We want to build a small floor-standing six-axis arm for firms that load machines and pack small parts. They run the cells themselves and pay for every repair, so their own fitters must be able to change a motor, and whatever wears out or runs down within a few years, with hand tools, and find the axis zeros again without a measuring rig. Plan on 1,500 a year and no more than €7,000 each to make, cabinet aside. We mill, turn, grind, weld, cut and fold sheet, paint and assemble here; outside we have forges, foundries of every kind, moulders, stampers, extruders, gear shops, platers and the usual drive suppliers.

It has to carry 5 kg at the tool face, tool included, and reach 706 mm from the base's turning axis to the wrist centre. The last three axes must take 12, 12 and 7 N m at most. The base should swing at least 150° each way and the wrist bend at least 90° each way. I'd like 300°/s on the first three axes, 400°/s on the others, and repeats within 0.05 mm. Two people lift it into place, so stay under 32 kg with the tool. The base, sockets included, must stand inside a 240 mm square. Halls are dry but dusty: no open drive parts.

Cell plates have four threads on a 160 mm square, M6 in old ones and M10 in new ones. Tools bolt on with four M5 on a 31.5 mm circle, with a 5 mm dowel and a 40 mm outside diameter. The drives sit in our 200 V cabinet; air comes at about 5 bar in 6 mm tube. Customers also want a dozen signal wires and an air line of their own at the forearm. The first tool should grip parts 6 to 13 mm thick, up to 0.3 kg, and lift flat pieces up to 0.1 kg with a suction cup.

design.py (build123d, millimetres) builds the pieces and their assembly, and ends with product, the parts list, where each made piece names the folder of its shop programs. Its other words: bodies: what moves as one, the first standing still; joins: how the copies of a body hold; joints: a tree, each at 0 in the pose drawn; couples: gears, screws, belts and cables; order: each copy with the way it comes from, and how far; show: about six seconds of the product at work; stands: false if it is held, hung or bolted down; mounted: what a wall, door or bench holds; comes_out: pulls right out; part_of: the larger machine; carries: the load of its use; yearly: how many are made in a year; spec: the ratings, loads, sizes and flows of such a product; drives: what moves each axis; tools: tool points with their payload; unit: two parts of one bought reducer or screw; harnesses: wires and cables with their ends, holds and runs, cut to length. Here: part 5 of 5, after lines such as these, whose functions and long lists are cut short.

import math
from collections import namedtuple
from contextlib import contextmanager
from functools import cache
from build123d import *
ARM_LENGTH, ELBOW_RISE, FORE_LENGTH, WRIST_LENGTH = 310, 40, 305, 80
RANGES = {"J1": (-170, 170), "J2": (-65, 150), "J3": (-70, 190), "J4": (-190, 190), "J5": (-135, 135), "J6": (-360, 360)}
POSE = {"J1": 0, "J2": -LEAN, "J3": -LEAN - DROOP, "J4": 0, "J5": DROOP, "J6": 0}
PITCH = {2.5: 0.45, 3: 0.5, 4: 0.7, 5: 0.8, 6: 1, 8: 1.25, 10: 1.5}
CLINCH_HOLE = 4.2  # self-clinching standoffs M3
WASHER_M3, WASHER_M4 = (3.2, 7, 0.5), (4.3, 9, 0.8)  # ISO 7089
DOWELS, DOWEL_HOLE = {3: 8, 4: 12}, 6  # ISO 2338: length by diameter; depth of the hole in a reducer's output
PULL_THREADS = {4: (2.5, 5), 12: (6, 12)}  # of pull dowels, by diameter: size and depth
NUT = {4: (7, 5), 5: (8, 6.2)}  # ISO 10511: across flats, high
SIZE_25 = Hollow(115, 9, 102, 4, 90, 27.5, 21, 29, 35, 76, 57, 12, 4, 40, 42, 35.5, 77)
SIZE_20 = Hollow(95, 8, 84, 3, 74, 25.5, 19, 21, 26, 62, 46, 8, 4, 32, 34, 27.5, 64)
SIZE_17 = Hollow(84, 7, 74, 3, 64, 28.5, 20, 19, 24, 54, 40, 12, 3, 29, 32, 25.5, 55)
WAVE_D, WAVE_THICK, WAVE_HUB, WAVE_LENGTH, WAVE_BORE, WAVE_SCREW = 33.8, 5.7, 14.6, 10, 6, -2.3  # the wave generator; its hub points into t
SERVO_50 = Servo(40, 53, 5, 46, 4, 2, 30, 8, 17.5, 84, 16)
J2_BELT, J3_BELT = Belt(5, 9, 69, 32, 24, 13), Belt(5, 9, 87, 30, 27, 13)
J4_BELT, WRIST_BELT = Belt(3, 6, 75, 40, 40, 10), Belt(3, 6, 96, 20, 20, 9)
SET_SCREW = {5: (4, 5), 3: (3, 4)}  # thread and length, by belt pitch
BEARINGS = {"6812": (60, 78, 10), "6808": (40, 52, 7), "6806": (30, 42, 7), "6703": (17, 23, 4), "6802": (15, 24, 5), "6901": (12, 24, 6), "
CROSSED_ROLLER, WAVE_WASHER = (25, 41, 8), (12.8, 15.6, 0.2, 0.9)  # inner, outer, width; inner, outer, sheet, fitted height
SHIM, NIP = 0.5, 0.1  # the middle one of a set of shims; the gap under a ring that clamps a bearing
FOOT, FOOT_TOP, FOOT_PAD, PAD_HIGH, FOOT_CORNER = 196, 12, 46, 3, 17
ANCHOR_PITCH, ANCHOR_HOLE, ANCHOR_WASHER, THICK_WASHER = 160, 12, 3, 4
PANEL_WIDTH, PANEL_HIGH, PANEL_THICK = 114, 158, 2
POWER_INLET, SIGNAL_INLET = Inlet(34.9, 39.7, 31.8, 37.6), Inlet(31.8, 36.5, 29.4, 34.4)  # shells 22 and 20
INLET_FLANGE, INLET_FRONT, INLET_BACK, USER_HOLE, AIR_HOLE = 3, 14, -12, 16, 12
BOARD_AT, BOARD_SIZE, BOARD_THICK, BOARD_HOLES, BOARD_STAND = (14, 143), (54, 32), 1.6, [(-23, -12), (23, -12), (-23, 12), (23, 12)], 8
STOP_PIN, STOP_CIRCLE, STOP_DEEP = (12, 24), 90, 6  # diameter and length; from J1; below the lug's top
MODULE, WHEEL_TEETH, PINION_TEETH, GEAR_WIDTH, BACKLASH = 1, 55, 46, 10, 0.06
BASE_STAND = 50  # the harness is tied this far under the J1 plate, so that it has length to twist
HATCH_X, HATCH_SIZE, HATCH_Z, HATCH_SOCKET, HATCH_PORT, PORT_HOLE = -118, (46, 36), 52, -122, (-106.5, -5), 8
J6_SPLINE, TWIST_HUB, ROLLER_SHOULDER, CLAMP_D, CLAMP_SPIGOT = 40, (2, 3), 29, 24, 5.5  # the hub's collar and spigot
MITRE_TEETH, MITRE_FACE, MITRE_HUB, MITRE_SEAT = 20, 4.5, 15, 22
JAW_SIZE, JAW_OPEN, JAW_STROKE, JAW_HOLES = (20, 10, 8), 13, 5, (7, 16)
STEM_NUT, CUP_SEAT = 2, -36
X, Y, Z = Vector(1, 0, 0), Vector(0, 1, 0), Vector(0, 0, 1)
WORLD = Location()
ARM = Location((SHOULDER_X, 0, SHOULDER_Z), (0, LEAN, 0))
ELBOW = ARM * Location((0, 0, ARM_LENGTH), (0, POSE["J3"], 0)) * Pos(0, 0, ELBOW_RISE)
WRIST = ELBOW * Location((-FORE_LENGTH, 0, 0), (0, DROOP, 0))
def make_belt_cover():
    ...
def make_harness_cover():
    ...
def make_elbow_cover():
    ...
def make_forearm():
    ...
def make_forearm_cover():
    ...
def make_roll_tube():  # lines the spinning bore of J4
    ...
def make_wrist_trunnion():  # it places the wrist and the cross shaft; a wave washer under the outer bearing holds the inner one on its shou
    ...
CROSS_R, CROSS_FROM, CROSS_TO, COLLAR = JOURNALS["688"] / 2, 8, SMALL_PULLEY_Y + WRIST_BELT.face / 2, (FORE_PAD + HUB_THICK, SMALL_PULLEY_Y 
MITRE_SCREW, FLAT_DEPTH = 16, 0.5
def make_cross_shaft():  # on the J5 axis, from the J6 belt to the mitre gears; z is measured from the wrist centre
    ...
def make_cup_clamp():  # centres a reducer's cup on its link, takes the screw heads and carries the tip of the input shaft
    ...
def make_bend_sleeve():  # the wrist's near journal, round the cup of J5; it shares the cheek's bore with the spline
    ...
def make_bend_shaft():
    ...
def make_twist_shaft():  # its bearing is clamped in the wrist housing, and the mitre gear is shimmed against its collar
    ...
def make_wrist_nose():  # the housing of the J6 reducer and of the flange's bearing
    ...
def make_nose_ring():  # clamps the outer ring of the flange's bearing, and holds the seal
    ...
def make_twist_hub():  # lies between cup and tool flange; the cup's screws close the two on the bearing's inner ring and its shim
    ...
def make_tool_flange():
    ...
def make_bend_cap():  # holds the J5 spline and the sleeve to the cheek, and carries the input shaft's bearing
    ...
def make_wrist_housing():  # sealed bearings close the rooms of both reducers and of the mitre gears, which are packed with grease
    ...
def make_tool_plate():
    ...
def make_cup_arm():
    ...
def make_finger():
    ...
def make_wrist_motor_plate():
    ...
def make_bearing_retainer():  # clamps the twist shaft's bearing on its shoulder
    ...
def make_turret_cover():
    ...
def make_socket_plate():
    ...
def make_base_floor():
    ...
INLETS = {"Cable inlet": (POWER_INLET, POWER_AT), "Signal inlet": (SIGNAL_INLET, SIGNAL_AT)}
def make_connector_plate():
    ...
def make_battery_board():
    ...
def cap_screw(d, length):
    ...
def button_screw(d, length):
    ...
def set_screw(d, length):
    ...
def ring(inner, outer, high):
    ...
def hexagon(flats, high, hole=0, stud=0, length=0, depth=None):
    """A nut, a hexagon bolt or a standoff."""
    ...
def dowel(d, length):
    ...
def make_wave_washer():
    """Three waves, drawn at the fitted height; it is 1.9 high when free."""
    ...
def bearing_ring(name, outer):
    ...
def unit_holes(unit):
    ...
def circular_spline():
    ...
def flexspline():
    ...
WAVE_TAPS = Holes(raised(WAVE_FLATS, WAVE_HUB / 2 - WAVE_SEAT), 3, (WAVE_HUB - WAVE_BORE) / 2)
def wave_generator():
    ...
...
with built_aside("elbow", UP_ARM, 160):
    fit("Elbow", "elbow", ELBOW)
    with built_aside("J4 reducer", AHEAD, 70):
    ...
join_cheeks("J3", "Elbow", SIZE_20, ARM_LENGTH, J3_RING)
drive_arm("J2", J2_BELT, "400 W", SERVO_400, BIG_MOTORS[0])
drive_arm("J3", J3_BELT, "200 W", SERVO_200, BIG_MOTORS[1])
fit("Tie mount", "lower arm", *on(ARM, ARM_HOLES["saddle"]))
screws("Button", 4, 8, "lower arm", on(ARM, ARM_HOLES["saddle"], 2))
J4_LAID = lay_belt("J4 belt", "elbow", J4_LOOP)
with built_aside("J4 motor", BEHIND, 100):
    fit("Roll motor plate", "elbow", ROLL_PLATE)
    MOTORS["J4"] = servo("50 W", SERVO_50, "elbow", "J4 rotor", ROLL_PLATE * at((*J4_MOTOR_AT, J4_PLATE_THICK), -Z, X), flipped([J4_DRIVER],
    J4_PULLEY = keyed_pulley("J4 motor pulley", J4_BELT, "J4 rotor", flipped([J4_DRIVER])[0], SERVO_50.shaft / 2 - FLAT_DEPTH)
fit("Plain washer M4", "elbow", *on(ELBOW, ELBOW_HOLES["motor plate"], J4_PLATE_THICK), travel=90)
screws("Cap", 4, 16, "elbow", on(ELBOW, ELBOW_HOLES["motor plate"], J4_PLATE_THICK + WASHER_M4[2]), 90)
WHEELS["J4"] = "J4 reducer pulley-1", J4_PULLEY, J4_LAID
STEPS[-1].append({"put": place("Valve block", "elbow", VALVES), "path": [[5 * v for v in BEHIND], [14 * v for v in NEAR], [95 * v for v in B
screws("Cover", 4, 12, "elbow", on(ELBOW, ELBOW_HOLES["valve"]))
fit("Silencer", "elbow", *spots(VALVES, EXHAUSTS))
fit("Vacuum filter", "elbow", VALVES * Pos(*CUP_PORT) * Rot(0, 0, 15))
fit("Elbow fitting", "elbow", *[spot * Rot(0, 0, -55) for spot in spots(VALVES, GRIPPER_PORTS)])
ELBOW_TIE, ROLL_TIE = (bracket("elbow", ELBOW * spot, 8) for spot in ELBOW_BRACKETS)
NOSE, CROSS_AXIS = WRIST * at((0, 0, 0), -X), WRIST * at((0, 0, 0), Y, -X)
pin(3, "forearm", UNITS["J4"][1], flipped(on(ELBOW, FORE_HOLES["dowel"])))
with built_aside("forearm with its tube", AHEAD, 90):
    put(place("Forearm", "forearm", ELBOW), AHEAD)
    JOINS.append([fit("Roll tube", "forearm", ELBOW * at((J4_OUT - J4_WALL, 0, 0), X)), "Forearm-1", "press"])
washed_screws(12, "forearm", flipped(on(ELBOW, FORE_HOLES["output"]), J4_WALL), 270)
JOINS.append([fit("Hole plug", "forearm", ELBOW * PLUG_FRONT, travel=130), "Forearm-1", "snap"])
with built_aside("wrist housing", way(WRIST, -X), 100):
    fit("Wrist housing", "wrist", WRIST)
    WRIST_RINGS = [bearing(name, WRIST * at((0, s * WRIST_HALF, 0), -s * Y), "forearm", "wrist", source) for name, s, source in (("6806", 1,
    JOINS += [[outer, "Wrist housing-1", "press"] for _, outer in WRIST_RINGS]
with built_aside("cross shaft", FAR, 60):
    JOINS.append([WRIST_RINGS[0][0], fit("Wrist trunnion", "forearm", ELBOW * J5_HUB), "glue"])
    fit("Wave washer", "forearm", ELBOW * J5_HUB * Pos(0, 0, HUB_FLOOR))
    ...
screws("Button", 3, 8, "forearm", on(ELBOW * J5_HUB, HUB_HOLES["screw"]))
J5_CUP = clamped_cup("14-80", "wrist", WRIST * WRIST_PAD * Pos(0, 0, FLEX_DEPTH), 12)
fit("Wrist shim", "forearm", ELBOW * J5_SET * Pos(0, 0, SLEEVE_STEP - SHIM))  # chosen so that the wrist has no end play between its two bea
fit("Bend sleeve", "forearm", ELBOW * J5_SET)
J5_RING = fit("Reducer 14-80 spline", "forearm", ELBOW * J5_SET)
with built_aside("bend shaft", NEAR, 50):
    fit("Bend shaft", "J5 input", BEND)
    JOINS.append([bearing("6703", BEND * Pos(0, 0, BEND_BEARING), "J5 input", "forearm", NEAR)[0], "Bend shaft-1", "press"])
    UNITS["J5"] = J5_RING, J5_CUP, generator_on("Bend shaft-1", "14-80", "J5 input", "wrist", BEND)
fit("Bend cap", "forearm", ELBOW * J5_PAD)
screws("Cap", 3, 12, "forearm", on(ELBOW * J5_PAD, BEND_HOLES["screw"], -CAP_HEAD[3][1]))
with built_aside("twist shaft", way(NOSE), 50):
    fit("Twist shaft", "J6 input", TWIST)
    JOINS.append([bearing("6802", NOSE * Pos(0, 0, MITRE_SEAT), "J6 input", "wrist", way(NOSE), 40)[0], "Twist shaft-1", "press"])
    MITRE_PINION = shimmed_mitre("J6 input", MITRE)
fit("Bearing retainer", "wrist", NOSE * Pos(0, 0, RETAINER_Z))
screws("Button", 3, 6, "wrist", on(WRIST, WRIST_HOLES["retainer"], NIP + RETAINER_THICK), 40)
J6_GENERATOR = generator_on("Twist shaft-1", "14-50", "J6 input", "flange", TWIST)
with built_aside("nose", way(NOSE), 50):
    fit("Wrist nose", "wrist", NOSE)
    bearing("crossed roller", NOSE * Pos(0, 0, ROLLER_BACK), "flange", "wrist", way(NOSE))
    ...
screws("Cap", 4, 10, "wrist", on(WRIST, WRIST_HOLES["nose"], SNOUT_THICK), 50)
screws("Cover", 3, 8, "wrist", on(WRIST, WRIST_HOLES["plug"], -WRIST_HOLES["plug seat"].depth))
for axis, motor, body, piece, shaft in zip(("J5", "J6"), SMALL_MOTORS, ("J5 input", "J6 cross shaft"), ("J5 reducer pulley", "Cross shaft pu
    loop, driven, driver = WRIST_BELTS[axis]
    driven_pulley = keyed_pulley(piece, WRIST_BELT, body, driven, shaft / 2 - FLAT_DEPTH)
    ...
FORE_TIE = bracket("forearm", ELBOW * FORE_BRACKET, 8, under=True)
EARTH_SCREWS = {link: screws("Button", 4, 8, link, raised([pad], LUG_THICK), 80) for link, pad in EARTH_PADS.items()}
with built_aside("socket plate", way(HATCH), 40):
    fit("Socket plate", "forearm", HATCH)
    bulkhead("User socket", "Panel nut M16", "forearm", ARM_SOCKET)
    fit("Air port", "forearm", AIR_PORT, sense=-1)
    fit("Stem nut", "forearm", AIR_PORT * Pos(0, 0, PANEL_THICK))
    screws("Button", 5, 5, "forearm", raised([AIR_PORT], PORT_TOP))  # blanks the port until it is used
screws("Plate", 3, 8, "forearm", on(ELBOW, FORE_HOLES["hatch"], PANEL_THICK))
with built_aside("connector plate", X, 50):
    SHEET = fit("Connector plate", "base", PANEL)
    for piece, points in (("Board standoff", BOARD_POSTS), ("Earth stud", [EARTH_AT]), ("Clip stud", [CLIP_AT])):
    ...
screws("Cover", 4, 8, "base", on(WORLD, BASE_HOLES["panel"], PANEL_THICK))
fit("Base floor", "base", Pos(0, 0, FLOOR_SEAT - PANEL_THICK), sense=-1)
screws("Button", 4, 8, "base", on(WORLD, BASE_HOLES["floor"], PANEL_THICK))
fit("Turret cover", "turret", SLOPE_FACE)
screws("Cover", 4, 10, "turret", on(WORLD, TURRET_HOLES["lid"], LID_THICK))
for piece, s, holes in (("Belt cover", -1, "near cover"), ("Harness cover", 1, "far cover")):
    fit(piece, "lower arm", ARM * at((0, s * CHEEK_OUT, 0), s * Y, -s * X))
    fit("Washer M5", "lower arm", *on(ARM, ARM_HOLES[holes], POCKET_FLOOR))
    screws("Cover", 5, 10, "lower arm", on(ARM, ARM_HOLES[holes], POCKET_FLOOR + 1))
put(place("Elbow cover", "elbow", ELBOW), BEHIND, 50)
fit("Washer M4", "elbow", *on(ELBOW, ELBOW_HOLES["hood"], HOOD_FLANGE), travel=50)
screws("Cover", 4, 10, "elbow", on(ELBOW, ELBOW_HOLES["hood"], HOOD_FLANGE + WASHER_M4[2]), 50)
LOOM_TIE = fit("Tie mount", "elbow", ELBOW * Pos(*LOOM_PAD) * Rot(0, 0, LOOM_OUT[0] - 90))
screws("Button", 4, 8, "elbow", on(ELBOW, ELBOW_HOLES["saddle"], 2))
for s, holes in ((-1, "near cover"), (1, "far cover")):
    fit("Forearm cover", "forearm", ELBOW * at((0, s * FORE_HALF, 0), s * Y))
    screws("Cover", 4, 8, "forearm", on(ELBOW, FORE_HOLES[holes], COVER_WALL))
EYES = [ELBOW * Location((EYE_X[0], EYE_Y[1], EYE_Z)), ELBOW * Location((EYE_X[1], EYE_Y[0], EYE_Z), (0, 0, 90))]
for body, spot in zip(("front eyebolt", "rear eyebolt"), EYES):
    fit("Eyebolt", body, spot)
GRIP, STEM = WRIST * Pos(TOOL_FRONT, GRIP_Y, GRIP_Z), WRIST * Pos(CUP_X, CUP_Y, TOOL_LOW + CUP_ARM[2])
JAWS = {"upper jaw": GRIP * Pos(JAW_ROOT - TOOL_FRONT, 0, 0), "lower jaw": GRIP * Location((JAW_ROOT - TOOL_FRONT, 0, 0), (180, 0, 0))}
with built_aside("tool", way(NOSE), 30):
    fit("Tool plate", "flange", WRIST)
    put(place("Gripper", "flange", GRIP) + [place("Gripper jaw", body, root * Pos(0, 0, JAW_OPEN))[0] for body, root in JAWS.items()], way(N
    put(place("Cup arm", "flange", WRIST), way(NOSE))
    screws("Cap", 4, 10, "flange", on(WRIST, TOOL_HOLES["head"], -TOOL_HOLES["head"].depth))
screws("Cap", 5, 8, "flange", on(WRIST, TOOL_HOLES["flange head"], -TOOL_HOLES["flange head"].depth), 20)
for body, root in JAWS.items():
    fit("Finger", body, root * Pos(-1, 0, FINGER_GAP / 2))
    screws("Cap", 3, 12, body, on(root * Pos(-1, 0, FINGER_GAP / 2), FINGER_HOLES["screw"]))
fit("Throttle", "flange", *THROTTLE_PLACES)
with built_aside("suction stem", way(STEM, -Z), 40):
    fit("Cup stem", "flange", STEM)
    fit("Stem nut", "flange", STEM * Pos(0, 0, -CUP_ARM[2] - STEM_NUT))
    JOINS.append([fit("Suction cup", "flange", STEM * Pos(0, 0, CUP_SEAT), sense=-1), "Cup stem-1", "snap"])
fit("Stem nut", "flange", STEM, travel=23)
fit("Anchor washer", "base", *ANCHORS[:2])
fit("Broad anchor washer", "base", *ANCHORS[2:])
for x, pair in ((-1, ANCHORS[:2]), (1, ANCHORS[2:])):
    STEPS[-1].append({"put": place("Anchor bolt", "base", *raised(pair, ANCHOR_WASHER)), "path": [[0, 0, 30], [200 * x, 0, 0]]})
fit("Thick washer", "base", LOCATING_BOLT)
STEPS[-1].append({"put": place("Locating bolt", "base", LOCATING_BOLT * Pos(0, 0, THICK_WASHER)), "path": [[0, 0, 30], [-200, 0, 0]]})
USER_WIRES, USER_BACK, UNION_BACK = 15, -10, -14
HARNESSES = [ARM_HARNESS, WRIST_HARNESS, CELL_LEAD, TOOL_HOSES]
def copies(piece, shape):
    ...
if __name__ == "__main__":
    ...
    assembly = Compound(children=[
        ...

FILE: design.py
        *copies("J4 motor pulley", pulley(J4_BELT, J4_BELT.driver, SERVO_50.shaft, flanged=False)),  # J4 motor pulley
        *copies("Set screw M3x4", set_screw(3, 4)),  # Set screw M3x4
        *copies("Valve block", make_valve_block()),  # Valve block
        *copies("Cover screw M4x12", button_screw(4, 12)),  # Cover screw M4x12
        *copies("Silencer", make_silencer()),  # Silencer
        *copies("Vacuum filter", make_vacuum_filter()),  # Vacuum filter
        *copies("Elbow fitting", make_elbow_fitting()),  # Elbow fitting
        *copies("Dowel 3x8", dowel(3, DOWELS[3])),  # Dowel 3x8
        *copies("Forearm", make_forearm()),  # Forearm
        *copies("Roll tube", make_roll_tube()),  # Roll tube
        *copies("Washer M3", ring(*WASHER_M3)),  # Washer M3
        *copies("Wrist housing", make_wrist_housing()),  # Wrist housing
        *copies("Bearing 6806 inner ring", bearing_ring("6806", outer=False)),  # Bearing 6806 inner ring
        *copies("Bearing 6806 outer ring", bearing_ring("6806", outer=True)),  # Bearing 6806 outer ring
        *copies("Bearing 6808 inner ring", bearing_ring("6808", outer=False)),  # Bearing 6808 inner ring
        *copies("Bearing 6808 outer ring", bearing_ring("6808", outer=True)),  # Bearing 6808 outer ring
        *copies("Bearing 6703 inner ring", bearing_ring("6703", outer=False)),  # Bearing 6703 inner ring
        *copies("Bearing 6703 outer ring", bearing_ring("6703", outer=True)),  # Bearing 6703 outer ring
        *copies("Bearing 684 inner ring", bearing_ring("684", outer=False)),  # Bearing 684 inner ring
        *copies("Bearing 684 outer ring", bearing_ring("684", outer=True)),  # Bearing 684 outer ring
        *copies("Reducer 14-80 spline", circular_spline()),  # Reducer 14-80 spline
        *copies("Reducer 14-80 cup", flexspline()),  # Reducer 14-80 cup
        *copies("Reducer 14-80 generator", wave_generator()),  # Reducer 14-80 generator
        *copies("Cup clamp", make_cup_clamp()),  # Cup clamp
        *copies("Cap screw M4x12", cap_screw(4, 12)),  # Cap screw M4x12
        *copies("Wrist shim", ring(40, 44, SHIM)),  # Wrist shim
        *copies("Bend sleeve", make_bend_sleeve()),  # Bend sleeve
        *copies("Bend shaft", make_bend_shaft()),  # Bend shaft
        *copies("Bend cap", make_bend_cap()),  # Bend cap
        *copies("Wave washer", make_wave_washer()),  # Wave washer
        *copies("Wrist trunnion", make_wrist_trunnion()),  # Wrist trunnion
        *copies("Bearing 688 inner ring", bearing_ring("688", outer=False)),  # Bearing 688 inner ring
        *copies("Bearing 688 outer ring", bearing_ring("688", outer=True)),  # Bearing 688 outer ring
        *copies("Cross shaft", make_cross_shaft()),  # Cross shaft
        *copies("Gear shim", ring(8.1, 10, SHIM)),  # Gear shim
        *copies("Mitre gear", make_mitre_gear()),  # Mitre gear
        *copies("Button screw M3x8", button_screw(3, 8)),  # Button screw M3x8
        *copies("Wrist nose", make_wrist_nose()),  # Wrist nose
        *copies("Reducer 14-50 spline", circular_spline()),  # Reducer 14-50 spline
        *copies("Reducer 14-50 cup", flexspline()),  # Reducer 14-50 cup
        *copies("Reducer 14-50 generator", wave_generator()),  # Reducer 14-50 generator
        *copies("Twist shaft", make_twist_shaft()),  # Twist shaft
        *copies("Bearing retainer", make_bearing_retainer()),  # Bearing retainer
        *copies("Twist hub", make_twist_hub()),  # Twist hub
        *copies("Nose ring", make_nose_ring()),  # Nose ring
        *copies("Bearing crossed roller inner ring", bearing_ring("crossed roller", outer=False)),  # Bearing crossed roller inner ring
        *copies("Bearing crossed roller outer ring", bearing_ring("crossed roller", outer=True)),  # Bearing crossed roller outer ring
        *copies("Bearing 6802 inner ring", bearing_ring("6802", outer=False)),  # Bearing 6802 inner ring
        *copies("Bearing 6802 outer ring", bearing_ring("6802", outer=True)),  # Bearing 6802 outer ring
        *copies("Flange seal", make_flange_seal()),  # Flange seal
        *copies("Tool flange", make_tool_flange()),  # Tool flange
        *copies("Flange shim", ring(CROSSED_ROLLER[0], ROLLER_SHOULDER, SHIM)),  # Flange shim
        *copies("J5 reducer pulley", pulley(WRIST_BELT, WRIST_BELT.driven, WAVE_BORE, flanged=False)),  # J5 reducer pulley
        *copies("Wrist motor plate", make_wrist_motor_plate()),  # Wrist motor plate
        *copies("Wrist motor pulley", pulley(WRIST_BELT, WRIST_BELT.driver, SERVO_50.shaft)),  # Wrist motor pulley
        *copies("Wrist belt", timing_belt(WRIST_BELT)),  # Wrist belt
        *copies("Cross shaft pulley", pulley(WRIST_BELT, WRIST_BELT.driven, 2 * CROSS_R, flanged=False)),  # Cross shaft pulley
        *copies("Socket plate", make_socket_plate()),  # Socket plate
        *copies("User socket", make_user_socket()),  # User socket
        *copies("Panel nut M16", hexagon(19, 2.5, USER_HOLE)),  # Panel nut M16
        *copies("Air port", make_air_port()),  # Air port
        *copies("Button screw M5x5", button_screw(5, 5)),  # Button screw M5x5
        *copies("Cover screw M3x8", button_screw(3, 8)),  # Cover screw M3x8
        *copies("Plate screw M3x8", cap_screw(3, 8)),  # Plate screw M3x8
        *copies("Connector plate", make_connector_plate()),  # Connector plate
        *copies("Board standoff", ring(3, CLINCH_HOLE, PANEL_THICK + BOARD_STAND)),  # Board standoff
        *copies("Earth stud", dowel(4, 10)),  # Earth stud
        *copies("Clip stud", dowel(5, 12)),  # Clip stud
        *copies("Cable inlet", receptacle(POWER_INLET)),  # Cable inlet
        *copies("Signal inlet", receptacle(SIGNAL_INLET)),  # Signal inlet
        *copies("Air union", make_air_union()),  # Air union
        *copies("Panel nut M12", hexagon(14, 2, AIR_HOLE)),  # Panel nut M12
        *copies("Battery board", make_battery_board()),  # Battery board
        *copies("Button screw M3x6", button_screw(3, 6)),  # Button screw M3x6
        *copies("Battery clip", make_battery_clip()),  # Battery clip
        *copies("Battery", make_battery()),  # Battery
        *copies("Clip washer", ring(5.3, 10, 1)),  # Clip washer
        *copies("Lock nut M5", hexagon(*NUT[5], 5)),  # Lock nut M5
        *copies("Lock nut M4", hexagon(*NUT[4], 4)),  # Lock nut M4
        *copies("Cover screw M4x8", button_screw(4, 8)),  # Cover screw M4x8
        *copies("Base floor", make_base_floor()),  # Base floor
        *copies("Turret cover", make_turret_cover()),  # Turret cover
        *copies("Cover screw M4x10", button_screw(4, 10)),  # Cover screw M4x10
        *copies("Belt cover", make_belt_cover()),  # Belt cover
        *copies("Washer M5", ring(5.3, 10, 1)),  # Washer M5
        *copies("Cover screw M5x10", button_screw(5, 10)),  # Cover screw M5x10
        *copies("Harness cover", make_harness_cover()),  # Harness cover
        *copies("Elbow cover", make_elbow_cover()),  # Elbow cover
        *copies("Washer M4", ring(*WASHER_M4)),  # Washer M4
        *copies("Forearm cover", make_forearm_cover()),  # Forearm cover
        *copies("Eyebolt", make_eyebolt()),  # Eyebolt
        *copies("Dowel", dowel(5, 12)),  # Dowel
        *copies("Tool plate", make_tool_plate()),  # Tool plate
        *copies("Gripper", make_gripper_body()),  # Gripper
        *copies("Gripper jaw", make_gripper_jaw()),  # Gripper jaw
        *copies("Cup arm", make_cup_arm()),  # Cup arm
        *copies("Cap screw M5x8", cap_screw(5, 8)),  # Cap screw M5x8
        *copies("Finger", make_finger()),  # Finger
        *copies("Throttle", make_throttle()),  # Throttle
        *copies("Cup stem", make_cup_stem()),  # Cup stem
        *copies("Stem nut", hexagon(10, STEM_NUT, 8)),  # Stem nut
        *copies("Suction cup", make_suction_cup()),  # Suction cup
        *copies("Anchor washer", ring(6.4, 17, ANCHOR_WASHER)),  # Anchor washer
        *copies("Broad anchor washer", ring(6.4, 24, ANCHOR_WASHER)),  # Broad anchor washer
        *copies("Anchor bolt", cap_screw(6, FOOT_TOP + ANCHOR_WASHER)),  # Anchor bolt
        *copies("Thick washer", ring(8.4, 20, THICK_WASHER)),  # Thick washer
        *copies("Locating bolt", hexagon(13, 5.3, 0, 8, FOOT_TOP + THICK_WASHER)),  # Locating bolt
    ])

BLUE = "#0b63d1 paint"


def made(material, finish):
    return {"material": material, "finish": finish}


def bought(name, finish, grams, material="alloy steel", threads=(), **more):
    return {"bought": name, "material": material, "finish": finish, "grams": grams, **({"threads": list(threads)} if threads else {}), **more}


def taps(*sets):
    return [{"male": False, "d": h.d, "pitch": PITCH[h.d], "from": point(p, 0, 0, 0), "to": point(p, 0, 0, -h.depth)} for h in sets for p in h.places]


def thread(male, d, start, end, pitch=None):
    return {"male": male, "d": d, "pitch": pitch or PITCH[d], "from": [0, 0, start], "to": [0, 0, end]}


def cross_tap(d, inner, outer, z=0):
    return [{"male": False, "d": d, "pitch": PITCH[d], "from": [outer, 0, z], "to": [inner, 0, z]}]


def bought_pulley(belt, teeth, shaft, grams, kind="flanged"):
    threads = cross_tap(SET_SCREW[belt.pitch][0], shaft / 2, pitch_radius(belt, teeth) - 0.56 * belt.pitch) if shaft < SIZE_17.bore else ()
    return bought(f"timing pulley HTD {belt.pitch}M, {teeth} teeth, {belt.width} mm belt, hubless, {kind}, bore {shaft}", "aluminium", grams, "aluminium", threads)


def bought_belt(belt, grams):
    return bought(f"timing belt round-tooth {belt.pitch} mm, {belt.width} wide, endless, {belt.pitch * belt.teeth} long, {belt.teeth} teeth", "black rubber", grams, "rubber", flexible=True)


INSERTS = ("22-41, with 27 crimp contacts size 20 for AWG 24 to 20 and 14 size 16 for AWG 20 to 16", "20-41, with 41 crimp contacts size 20 with reduced barrels for AWG 28 to 26")
MADE = {
    **dict.fromkeys(("Base", "Turret", "Lower arm", "Belt cover", "Harness cover", "Elbow", "Elbow cover", "Forearm", "Forearm cover"), made("aluminium A356", BLUE)),
    **dict.fromkeys(("Wrist housing", "Wrist nose", "Nose ring"), made("aluminium 6061-T6", BLUE)),
    **dict.fromkeys(("Gear case", "Swivel motor plate", "Roll motor plate", "Trunnion", "Wrist trunnion", "Shaft guard"), made("aluminium 6061-T6", "aluminium")),
    **dict.fromkeys(("Tool plate", "Cup arm"), made("aluminium 6061-T6", "#cfcfcb anodised aluminium")),
    **dict.fromkeys(("Swivel wheel", "Swivel pinion", "Shoulder shaft", "Elbow shaft", "Cross shaft", "Bend shaft", "Twist shaft"), made("alloy steel 42CrMo4", "bright steel")),
    **dict.fromkeys(("Cup clamp", "Bend sleeve", "Twist hub"), made("steel C45", "bright steel")),
    **dict.fromkeys(("Shoulder ring", "Elbow ring"), made("steel C45", "blackened steel")),
    **dict.fromkeys(("Arm motor plate", "Wrist motor plate", "Bearing retainer", "Harness bracket"), made("mild steel S235", "zinc steel")),
    **dict.fromkeys(("Connector plate", "Socket plate"), made("mild steel S235", BLUE)),
    **dict.fromkeys(("Base tube", "Roll tube"), made("acetal (POM)", "white plastic")),
    **dict.fromkeys(("Swivel flange", "Bend cap"), made("aluminium 7075-T6", "aluminium")),
    "Turret cover": made("aluminium 5052-H32", BLUE),
    "Base floor": made("aluminium 5052-H32", "aluminium"),
    "Tool flange": made("stainless steel 303", "stainless steel"),
    "Finger": made("aluminium 6061-T6", "#1470f0 anodised aluminium"),
    "Battery board": made("FR4", "green"),
}
BOUGHT = {
    "J2 reducer pulley": bought_pulley(J2_BELT, J2_BELT.driven, 12, 60, "plain"), "J2 motor pulley": bought_pulley(J2_BELT, J2_BELT.driver, 14, 30),
    "J3 reducer pulley": bought_pulley(J3_BELT, J3_BELT.driven, 12, 52, "plain"), "J3 motor pulley": bought_pulley(J3_BELT, J3_BELT.driver, 14, 40),
    "J4 reducer pulley": bought_pulley(J4_BELT, J4_BELT.driven, SIZE_17.bore, 18), "J4 motor pulley": bought_pulley(J4_BELT, J4_BELT.driver, 8, 28, "plain"),
    "J5 reducer pulley": bought_pulley(WRIST_BELT, WRIST_BELT.driven, WAVE_BORE, 6, "plain"), "Cross shaft pulley": bought_pulley(WRIST_BELT, WRIST_BELT.driven, 8, 6, "plain"),
    "Wrist motor pulley": bought_pulley(WRIST_BELT, WRIST_BELT.driver, 8, 6),
    "J2 belt": bought_belt(J2_BELT, 11), "J3 belt": bought_belt(J3_BELT, 14), "J4 belt": bought_belt(J4_BELT, 3), "Wrist belt": bought_belt(WRIST_BELT, 4),
    "Mitre gear": bought("mitre gear module 1, 20 teeth, hardened, bore 8", "blackened steel", 15, threads=cross_tap(3, CROSS_R, MITRE_HUB / 2, MITRE_SCREW)),
    "Gear shim": bought("shim ring 8x10, one of 0.1 to 1 in steps of 0.05", "bright steel", 0.1, "spring steel"),
    "Wrist shim": bought("shim ring 40x44, one of 0.1 to 1 in steps of 0.05", "bright steel", 1, "spring steel"),
    "Flange shim": bought("shim ring 25x29, one of 0.4 to 0.7 in steps of 0.01", "bright steel", 0.7, "spring steel"),
    "Wave washer": bought("wave spring washer for a 16 mm bearing seat, 15.6 x 12.8 x 0.2, 20 N", "blackened steel", 0.1, "spring steel", flexible=True),
    "Key": bought("parallel key DIN 6885 A 4x4x10", "bright steel", 1),
    "Flange seal": bought("shaft seal 40x47x4 NBR", "black rubber", 3, "rubber NBR"),
    "Hole plug": bought("snap-in plug for a 48 mm hole", BLUE, 5, "PA6"),
    "Standoff M4x50": bought("male-female hexagon standoff M4 x 50 + 8, 7 across flats, steel", "zinc steel", 16, threads=[thread(True, 4, 0, -8), thread(False, 4, BASE_STAND, BASE_STAND - 8)]),
    "Board standoff": {"bought": "STANDOFF M3x10"},
    "Earth stud": {"bought": "STUD M4x10"}, "Clip stud": {"bought": "STUD M5x12"}, "Clip washer": {"bought": "ISO7089 M5"},
    "Lock nut M4": {"bought": "ISO10511 M4"}, "Lock nut M5": {"bought": "ISO7040 M5"},
    "Tongue cap": bought("flat rubber cap for 14 x 2 strip, 24 long", "black rubber", 2, "rubber EPDM"),
    "Tie mount": bought("cable tie mount, screwed, M4", "white plastic", 1, "PA6"),
    "Valve block": bought("valve block 24 V 1 W: 5/2 latching solenoid valve, 3/2 solenoid valve, ejector, with two M5 ports for the spent air", "light grey plastic", 85, "aluminium", taps(*VALVE_TAPS)),
    "Silencer": bought("sintered bronze pneumatic silencer M5", "brass", 3, "brass", [thread(True, 5, 0, -3.5)]),
    "Vacuum filter": bought("vacuum filter on a swivel elbow M5, 4 mm hose, 10 um, 20 l/min", "light grey plastic", 7, "PC", [thread(True, 5, 0, -3.5)]),
    "Elbow fitting": bought("push-in swivel elbow M5, 4 mm hose", "light grey plastic", 4, "brass", [thread(True, 5, 0, -3.5)]),
    "Throttle": bought("one-way air throttle, elbow M5, 4 mm hose", "#ecebe2 plastic", 7, "brass", [thread(True, 5, 0, -3.5)]),
    **{piece: bought(f"round bayonet panel socket MIL-DTL-26482, insert {insert}, 600 V 7.5 A, with tapped flange", "nickel", grams, "aluminium", taps(inlet_taps(inlet)))
       for (piece, (inlet, _)), insert, grams in zip(INLETS.items(), INSERTS, (40, 34))},
    "Air port": bought("push-in bulkhead elbow M8x0.75, tapped M5, 4 mm hose", "nickel", 11, "brass", [thread(True, PORT_HOLE, PORT_TOP, 0, 0.75), thread(False, 5, PORT_TOP, -1)]),
    "Grease tube": bought("rubber plug-in tube 7 x 4", "black rubber", 0.3, "rubber NBR"),
    "Deck plug": bought("tapered rubber plug for a 10 mm hole", "black rubber", 0.6, "rubber NBR"),
    "Stop pad": bought("self-adhesive polyurethane buffer pad 13 x 7 x 2, 90 Shore A", "black rubber", 0.2, "polyurethane rubber"),
    **{piece: bought(name, finish, grams, material, [thread(False, PULL_THREADS[d][0], length, length - PULL_THREADS[d][1])]) for piece, (d, length), name, finish, grams, material in (
        ("Stop pin", STOP_PIN, "pull dowel ISO 8733 12 m6 x 24, unhardened, tapped M6", BLUE, 19, "mild steel"),
        ("Pull dowel 4x12", (4, DOWELS[4]), "pull dowel 4 m6 x 12, hardened, tapped M2.5", "bright steel", 1, "alloy steel"))},
    "User socket": bought("round panel socket M16, 15 contacts, with dust cap", "dark grey plastic", 14, "brass", [thread(True, USER_HOLE, 0, -10, 1)]),
    "Air union": bought("push-in bulkhead reducer M12, 6 mm to 4 mm hose", "nickel", 14, "brass", [thread(True, AIR_HOLE, 0, -9, 1)]),
    "Panel nut M16": bought("panel nut M16x1", "nickel", 3, "brass", [thread(False, USER_HOLE, 0, 2.5, 1)]),
    "Panel nut M12": bought("panel nut M12x1", "nickel", 0.9, "brass", [thread(False, AIR_HOLE, 0, 2, 1)]),
    "Battery": bought("lithium battery 3.6 V 2 Ah, size ER6, not rechargeable, with lead and plug", "#7a3fa0 plastic", 17, "steel"),
    "Battery clip": bought("nylon P-clip 14 mm, 12 wide, M5", "white plastic", 2, "PA6", flexible=True),
    "Eyebolt": bought("eye bolt JIS B 1168 M8, 80 kg", "#cfcbb0 zinc steel", 36, threads=[thread(True, 8, 0, -15)]),
    "Gripper": bought("parallel gripper with air cylinder, bore 20, stroke 10, 42 N", "#d2d2ce anodised aluminium", 200, "aluminium", taps(*GRIP_TAPS)),
    "Gripper jaw": bought("parallel gripper with air cylinder, bore 20, stroke 10, 42 N", "stainless steel", 15, "stainless steel", taps(JAW_TAPS)),
    "Cup stem": bought("sprung vacuum cup stem M8x0.75, with nipple for 4 mm hose", "nickel", 18, "brass", [thread(True, 8, 6, -15, 0.75)]),
    "Stem nut": bought("panel nut M8x0.75", "nickel", 0.6, "brass", [thread(False, 8, 0, STEM_NUT, 0.75)]),
    "Suction cup": bought("bellows vacuum cup 9 mm", "black rubber", 1, "rubber NBR"),
    "Dowel": {"bought": "ISO2338 5x12"}, **{f"Dowel {d}x{length}": {"bought": f"ISO2338 {d}x{length}"} for d, length in DOWELS.items()},
    "Washer M3": {"bought": "ISO7089 M3"}, "Plain washer M4": {"bought": "ISO7089 M4"},
    "Washer M4": {"bought": "ISO7089 M4", "finish": BLUE}, "Washer M5": {"bought": "ISO7089 M5", "finish": BLUE},
    "Anchor washer": bought("hardened washer 6.4x17x3", "zinc steel", 5),
    "Broad anchor washer": bought("hardened washer 6.4x24x3", "blackened steel", 10),
    "Thick washer": bought("heavy washer 8.4x20x4", "zinc steel", 8),
    "Anchor bolt": bought("anchor bolt M6, cap head, 12.9", "zinc steel", 7, threads=[thread(True, 6, 0, -FOOT_TOP - ANCHOR_WASHER)], hosted=True),
    "Locating bolt": bought("anchor bolt M8, hexagon head, 8.8", "zinc steel", 15, threads=[thread(True, 8, 0, -FOOT_TOP - THICK_WASHER)], hosted=True),
}
for size, unit, grams in ((25, SIZE_25, (1480, 420, 150)), (20, SIZE_20, (990, 276, 84)), (17, SIZE_17, (720, 200, 80))):
    for part, holes, mass in zip(("housing", "output", "input"), ("cover", "output", "input"), grams):
        BOUGHT[f"Reducer {size} {part}"] = bought(f"strain wave reducer, high-torque hollow unit {size} with tapped cover, lip seal on the output, gap seals on the input, 80 to 1, bore {unit.bore}",
                                                  "grey steel" if holes == "cover" else "bright steel", mass, threads=taps(unit_holes(unit)[holes]))
for ratio in (80, 50):
    for part, mass, threads in (("spline", 45, ()), ("cup", 18, ()), ("generator", 27, taps(WAVE_TAPS))):
        BOUGHT[f"Reducer 14-{ratio} {part}"] = bought(f"strain wave reducer, high-torque component set 14 with full-length cup, 50 x 28.5, {ratio} to 1", "bright steel", mass, threads=threads)
for size, torque, shaft, case, rotor in (("400 W long", 1.27, "25 mm", 1250, 305), ("400 W", 1.27, "short", 1250, 300), ("200 W", 0.64, "short", 1000, 230), ("50 W", 0.16, "short", 420, 80)):
    name = f"AC servo motor 200 V {size.split()[0]} W, {torque} N m, with {shaft} shaft, oil seal, 24 V spring brake and absolute encoder"
    BOUGHT[f"Motor {size}"], BOUGHT[f"Rotor {size}"] = bought(name, "black paint", case, "aluminium"), bought(name, "bright steel", rotor)
for name, (small, big, wide) in {**BEARINGS, "crossed roller": CROSSED_ROLLER}.items():
    kind = f"sealed ball bearing {name}" if name in BEARINGS else "crossed roller bearing, 3.8 kN"
    for part in ("inner", "outer"):
        BOUGHT[f"Bearing {name} {part} ring"] = bought(f"{kind}, {small}x{big}x{wide}", "bright steel", round(0.0021 * wide * (big**2 - small**2), 1), "bearing steel")
for piece in PLACES:  # the heads of the covers' screws and the base's two plugs are painted
    kind, _, size = piece.partition(" screw ")
    if size:
        BOUGHT[piece] = {"bought": {"Cap": "ISO4762", "Plate": "ISO4762", "Button": "ISO7380", "Cover": "ISO7380", "Set": "ISO4026"}[kind] + " " + size, "finish": BLUE if kind in ("Cover", "Plate") or size == "M8x8" else "zinc steel"}


def hinge(name, parent, child, frame, axis=Z):
    limits = {"range": [end - POSE[name] for end in RANGES[name]]} if name in RANGES else {}
    return {"name": name, "type": "hinge", "on": parent, "moves": child, "at": point(frame, 0, 0, 0), "axis": way(frame, axis), **limits}


def spindle(body, parent, name, frame, axis):
    """The hinge of a part that turns without end."""
    return {**hinge(body, parent, body, where(name)), "axis": way(frame, axis)}


AXES = {"J1": ("base", "turret", WORLD, Z), "J2": ("turret", "lower arm", ARM, -Y), "J3": ("lower arm", "elbow", ARM * Pos(0, 0, ARM_LENGTH), Y),
        "J4": ("elbow", "forearm", ELBOW, -X), "J5": ("forearm", "wrist", WRIST, Y), "J6": ("wrist", "flange", WRIST, -X)}
CARRIERS = {"J1": "base", "J2": "lower arm", "J3": "lower arm", "J4": "elbow", "J5": "forearm", "J6": "wrist"}
RATIOS = {"J1": -80, "J2": -81, "J3": 81, "J4": -80, "J5": -80, "J6": -50}  # the inputs of J2 and J3 ride on their outputs, and so make one turn more

# At the joint: rated and peak N m, degrees a second. Each is what the motor gives after the reducer's 30 % of loss, or the reducer's limit if that is less.
# The reducers bear, on average and at each start: size 25, 113 and 178; size 20, 61 and 96; size 17, 35 and 56; size 14, 14 and 30, or 9 and 23 at 50 to 1.
# No lip seal drags on a hollow input: that of J4 starts at 0.04 N m.
RATINGS = {"J1": (85, 178, 376), "J2": (96, 178, 350), "J3": (40, 96, 400), "J4": (9, 27, 450), "J5": (9, 27, 450), "J6": (5.6, 17, 720)}

product = {
    "name": "Six-axis handling arm, 5 kg, with gripper and suction cup",
    "yearly": 1500,
    "pieces": {**{name: {"folder": name.lower().replace(" ", "_"), **words} for name, words in MADE.items()}, **BOUGHT},
    "bodies": BODIES,
    "joins": JOINS,
    "joints": [
        # The controller keeps the ranges; only J1 has a hard stop.
        *(hinge(name, *axis) for name, axis in AXES.items()),
        *(spindle(f"{name} input", CARRIERS[name], UNITS[name][2], *AXES[name][2:]) for name in AXES),
        *(spindle(f"{name} rotor", CARRIERS[name], MOTORS[name][1], *AXES[name][2:]) for name in list(AXES)[:5]),
        spindle("J6 cross shaft", "wrist", "Cross shaft-1", WRIST, Y),  # it runs in the forearm's trunnion; counted from the wrist, its turn is what drives J6
        spindle("J6 rotor", "forearm", MOTORS["J6"][1], WRIST, Y),  # it also turns once with each turn of J5, which the controller adds
        *({"name": body, "type": "slide", "on": "flange", "moves": body, "at": point(root, 0, 0, JAW_OPEN), "axis": way(root, -Z), "range": [0, JAW_STROKE]} for body, root in JAWS.items()),
        # The lifting eyes are screwed out where J3 is to work beyond 150 degrees.
        *({"name": body, "type": "screw", "on": "elbow", "moves": body, "at": point(spot, 0, 0, 0), "axis": way(spot), "pitch": PITCH[8], "range": [0, 13 * 360], "comes_out": True}
          for body, spot in zip(("front eyebolt", "rear eyebolt"), EYES)),
    ],
    "couples": [
        *({"follows": f"{name} input", "drive": name, "ratio": RATIOS[name], "between": [UNITS[name][2], UNITS[name][0 if name == "J3" else 1]], "unit": True} for name in AXES),
        {"follows": "J1 rotor", "drive": "J1 input", "ratio": -WHEEL_TEETH / PINION_TEETH, "between": ["Swivel pinion-1", "Swivel wheel-1"]},
        {"follows": "J6 cross shaft", "drive": "J6 input", "ratio": -1, "between": [MITRE_WHEEL, MITRE_PINION]},
        *({"follows": f"{name} rotor", "drive": "J6 cross shaft" if name == "J6" else f"{name} input", "between": [driver, driven], "belt": belt} for name, (driven, driver, belt) in WHEELS.items()),
    ],
    "drives": [
        *({"joint": name, "by": MOTORS[name], "rated": rated, "peak": peak, "speed": speed, "brake": True, **({"with": "J5"} if name == "J6" else {})} for name, (rated, peak, speed) in RATINGS.items()),
        *({"joint": body, "by": ["Gripper-1", f"Gripper jaw-{k + 1}"], "rated": 42, "peak": 42, "speed": 50} for k, body in enumerate(JAWS)),
    ],
    "tools": [{"on": "Tool flange-1", "at": point(NOSE, 0, 0, WRIST_LENGTH), "payload_kg": 5}],
    "harnesses": HARNESSES,
    "order": STEPS[0],
    "show": [
        {"move": {"J2": 62, "J3": 25, "J5": 37}, "seconds": 1.1},
        {"move": {"upper jaw": JAW_STROKE, "lower jaw": JAW_STROKE}, "seconds": 0.4},
        {"move": {"J1": 45, "J2": 10, "J3": 25, "J4": 40, "J5": 50, "J6": -20}, "seconds": 1.1},
        {"move": {"J1": 100, "J2": 62, "J3": 25, "J4": 0, "J5": 37, "J6": -90}, "seconds": 1.2},
        {"move": {"upper jaw": 0, "lower jaw": 0}, "seconds": 0.4},
        {"move": {"J1": -70, "J2": -15, "J3": 30, "J4": -25, "J5": 45, "J6": -20}, "seconds": 1.4},
        {"move": {"J1": 0, "J2": 0, "J3": 0, "J4": 0, "J5": 0, "J6": 0}, "seconds": 0.9},
    ],
    "stands": False,
    "mounted": ["Base-1"],
    "part_of": "handling cell",
    "carries": [{"on": ["Tool flange-1"], "newtons": 49}],
    "spec": {
        "grams": 27600,
        "mates": [["Tool flange-1", "PCD 31.5"], ["Base-1", "holes 160"]],
        "loads": [{"joint": name, "newton_metres": moment} for name, moment in (("J4", 12), ("J5", 12), ("J6", 7))],
        "flows": [
            *({"of": "air", "bar": 4.9, "in": point(spot, 0, 0, 7), "out": point(spot, 0, 0, UNION_BACK + 1), "bore": 4} for spot in PLACES["Air union"]),
            {"of": "air", "bar": 0.6, "in": point(STEM, 0, 0, CUP_SEAT - 14), "out": point(STEM, 0, 0, 21), "bore": 2},
        ],
    },
}
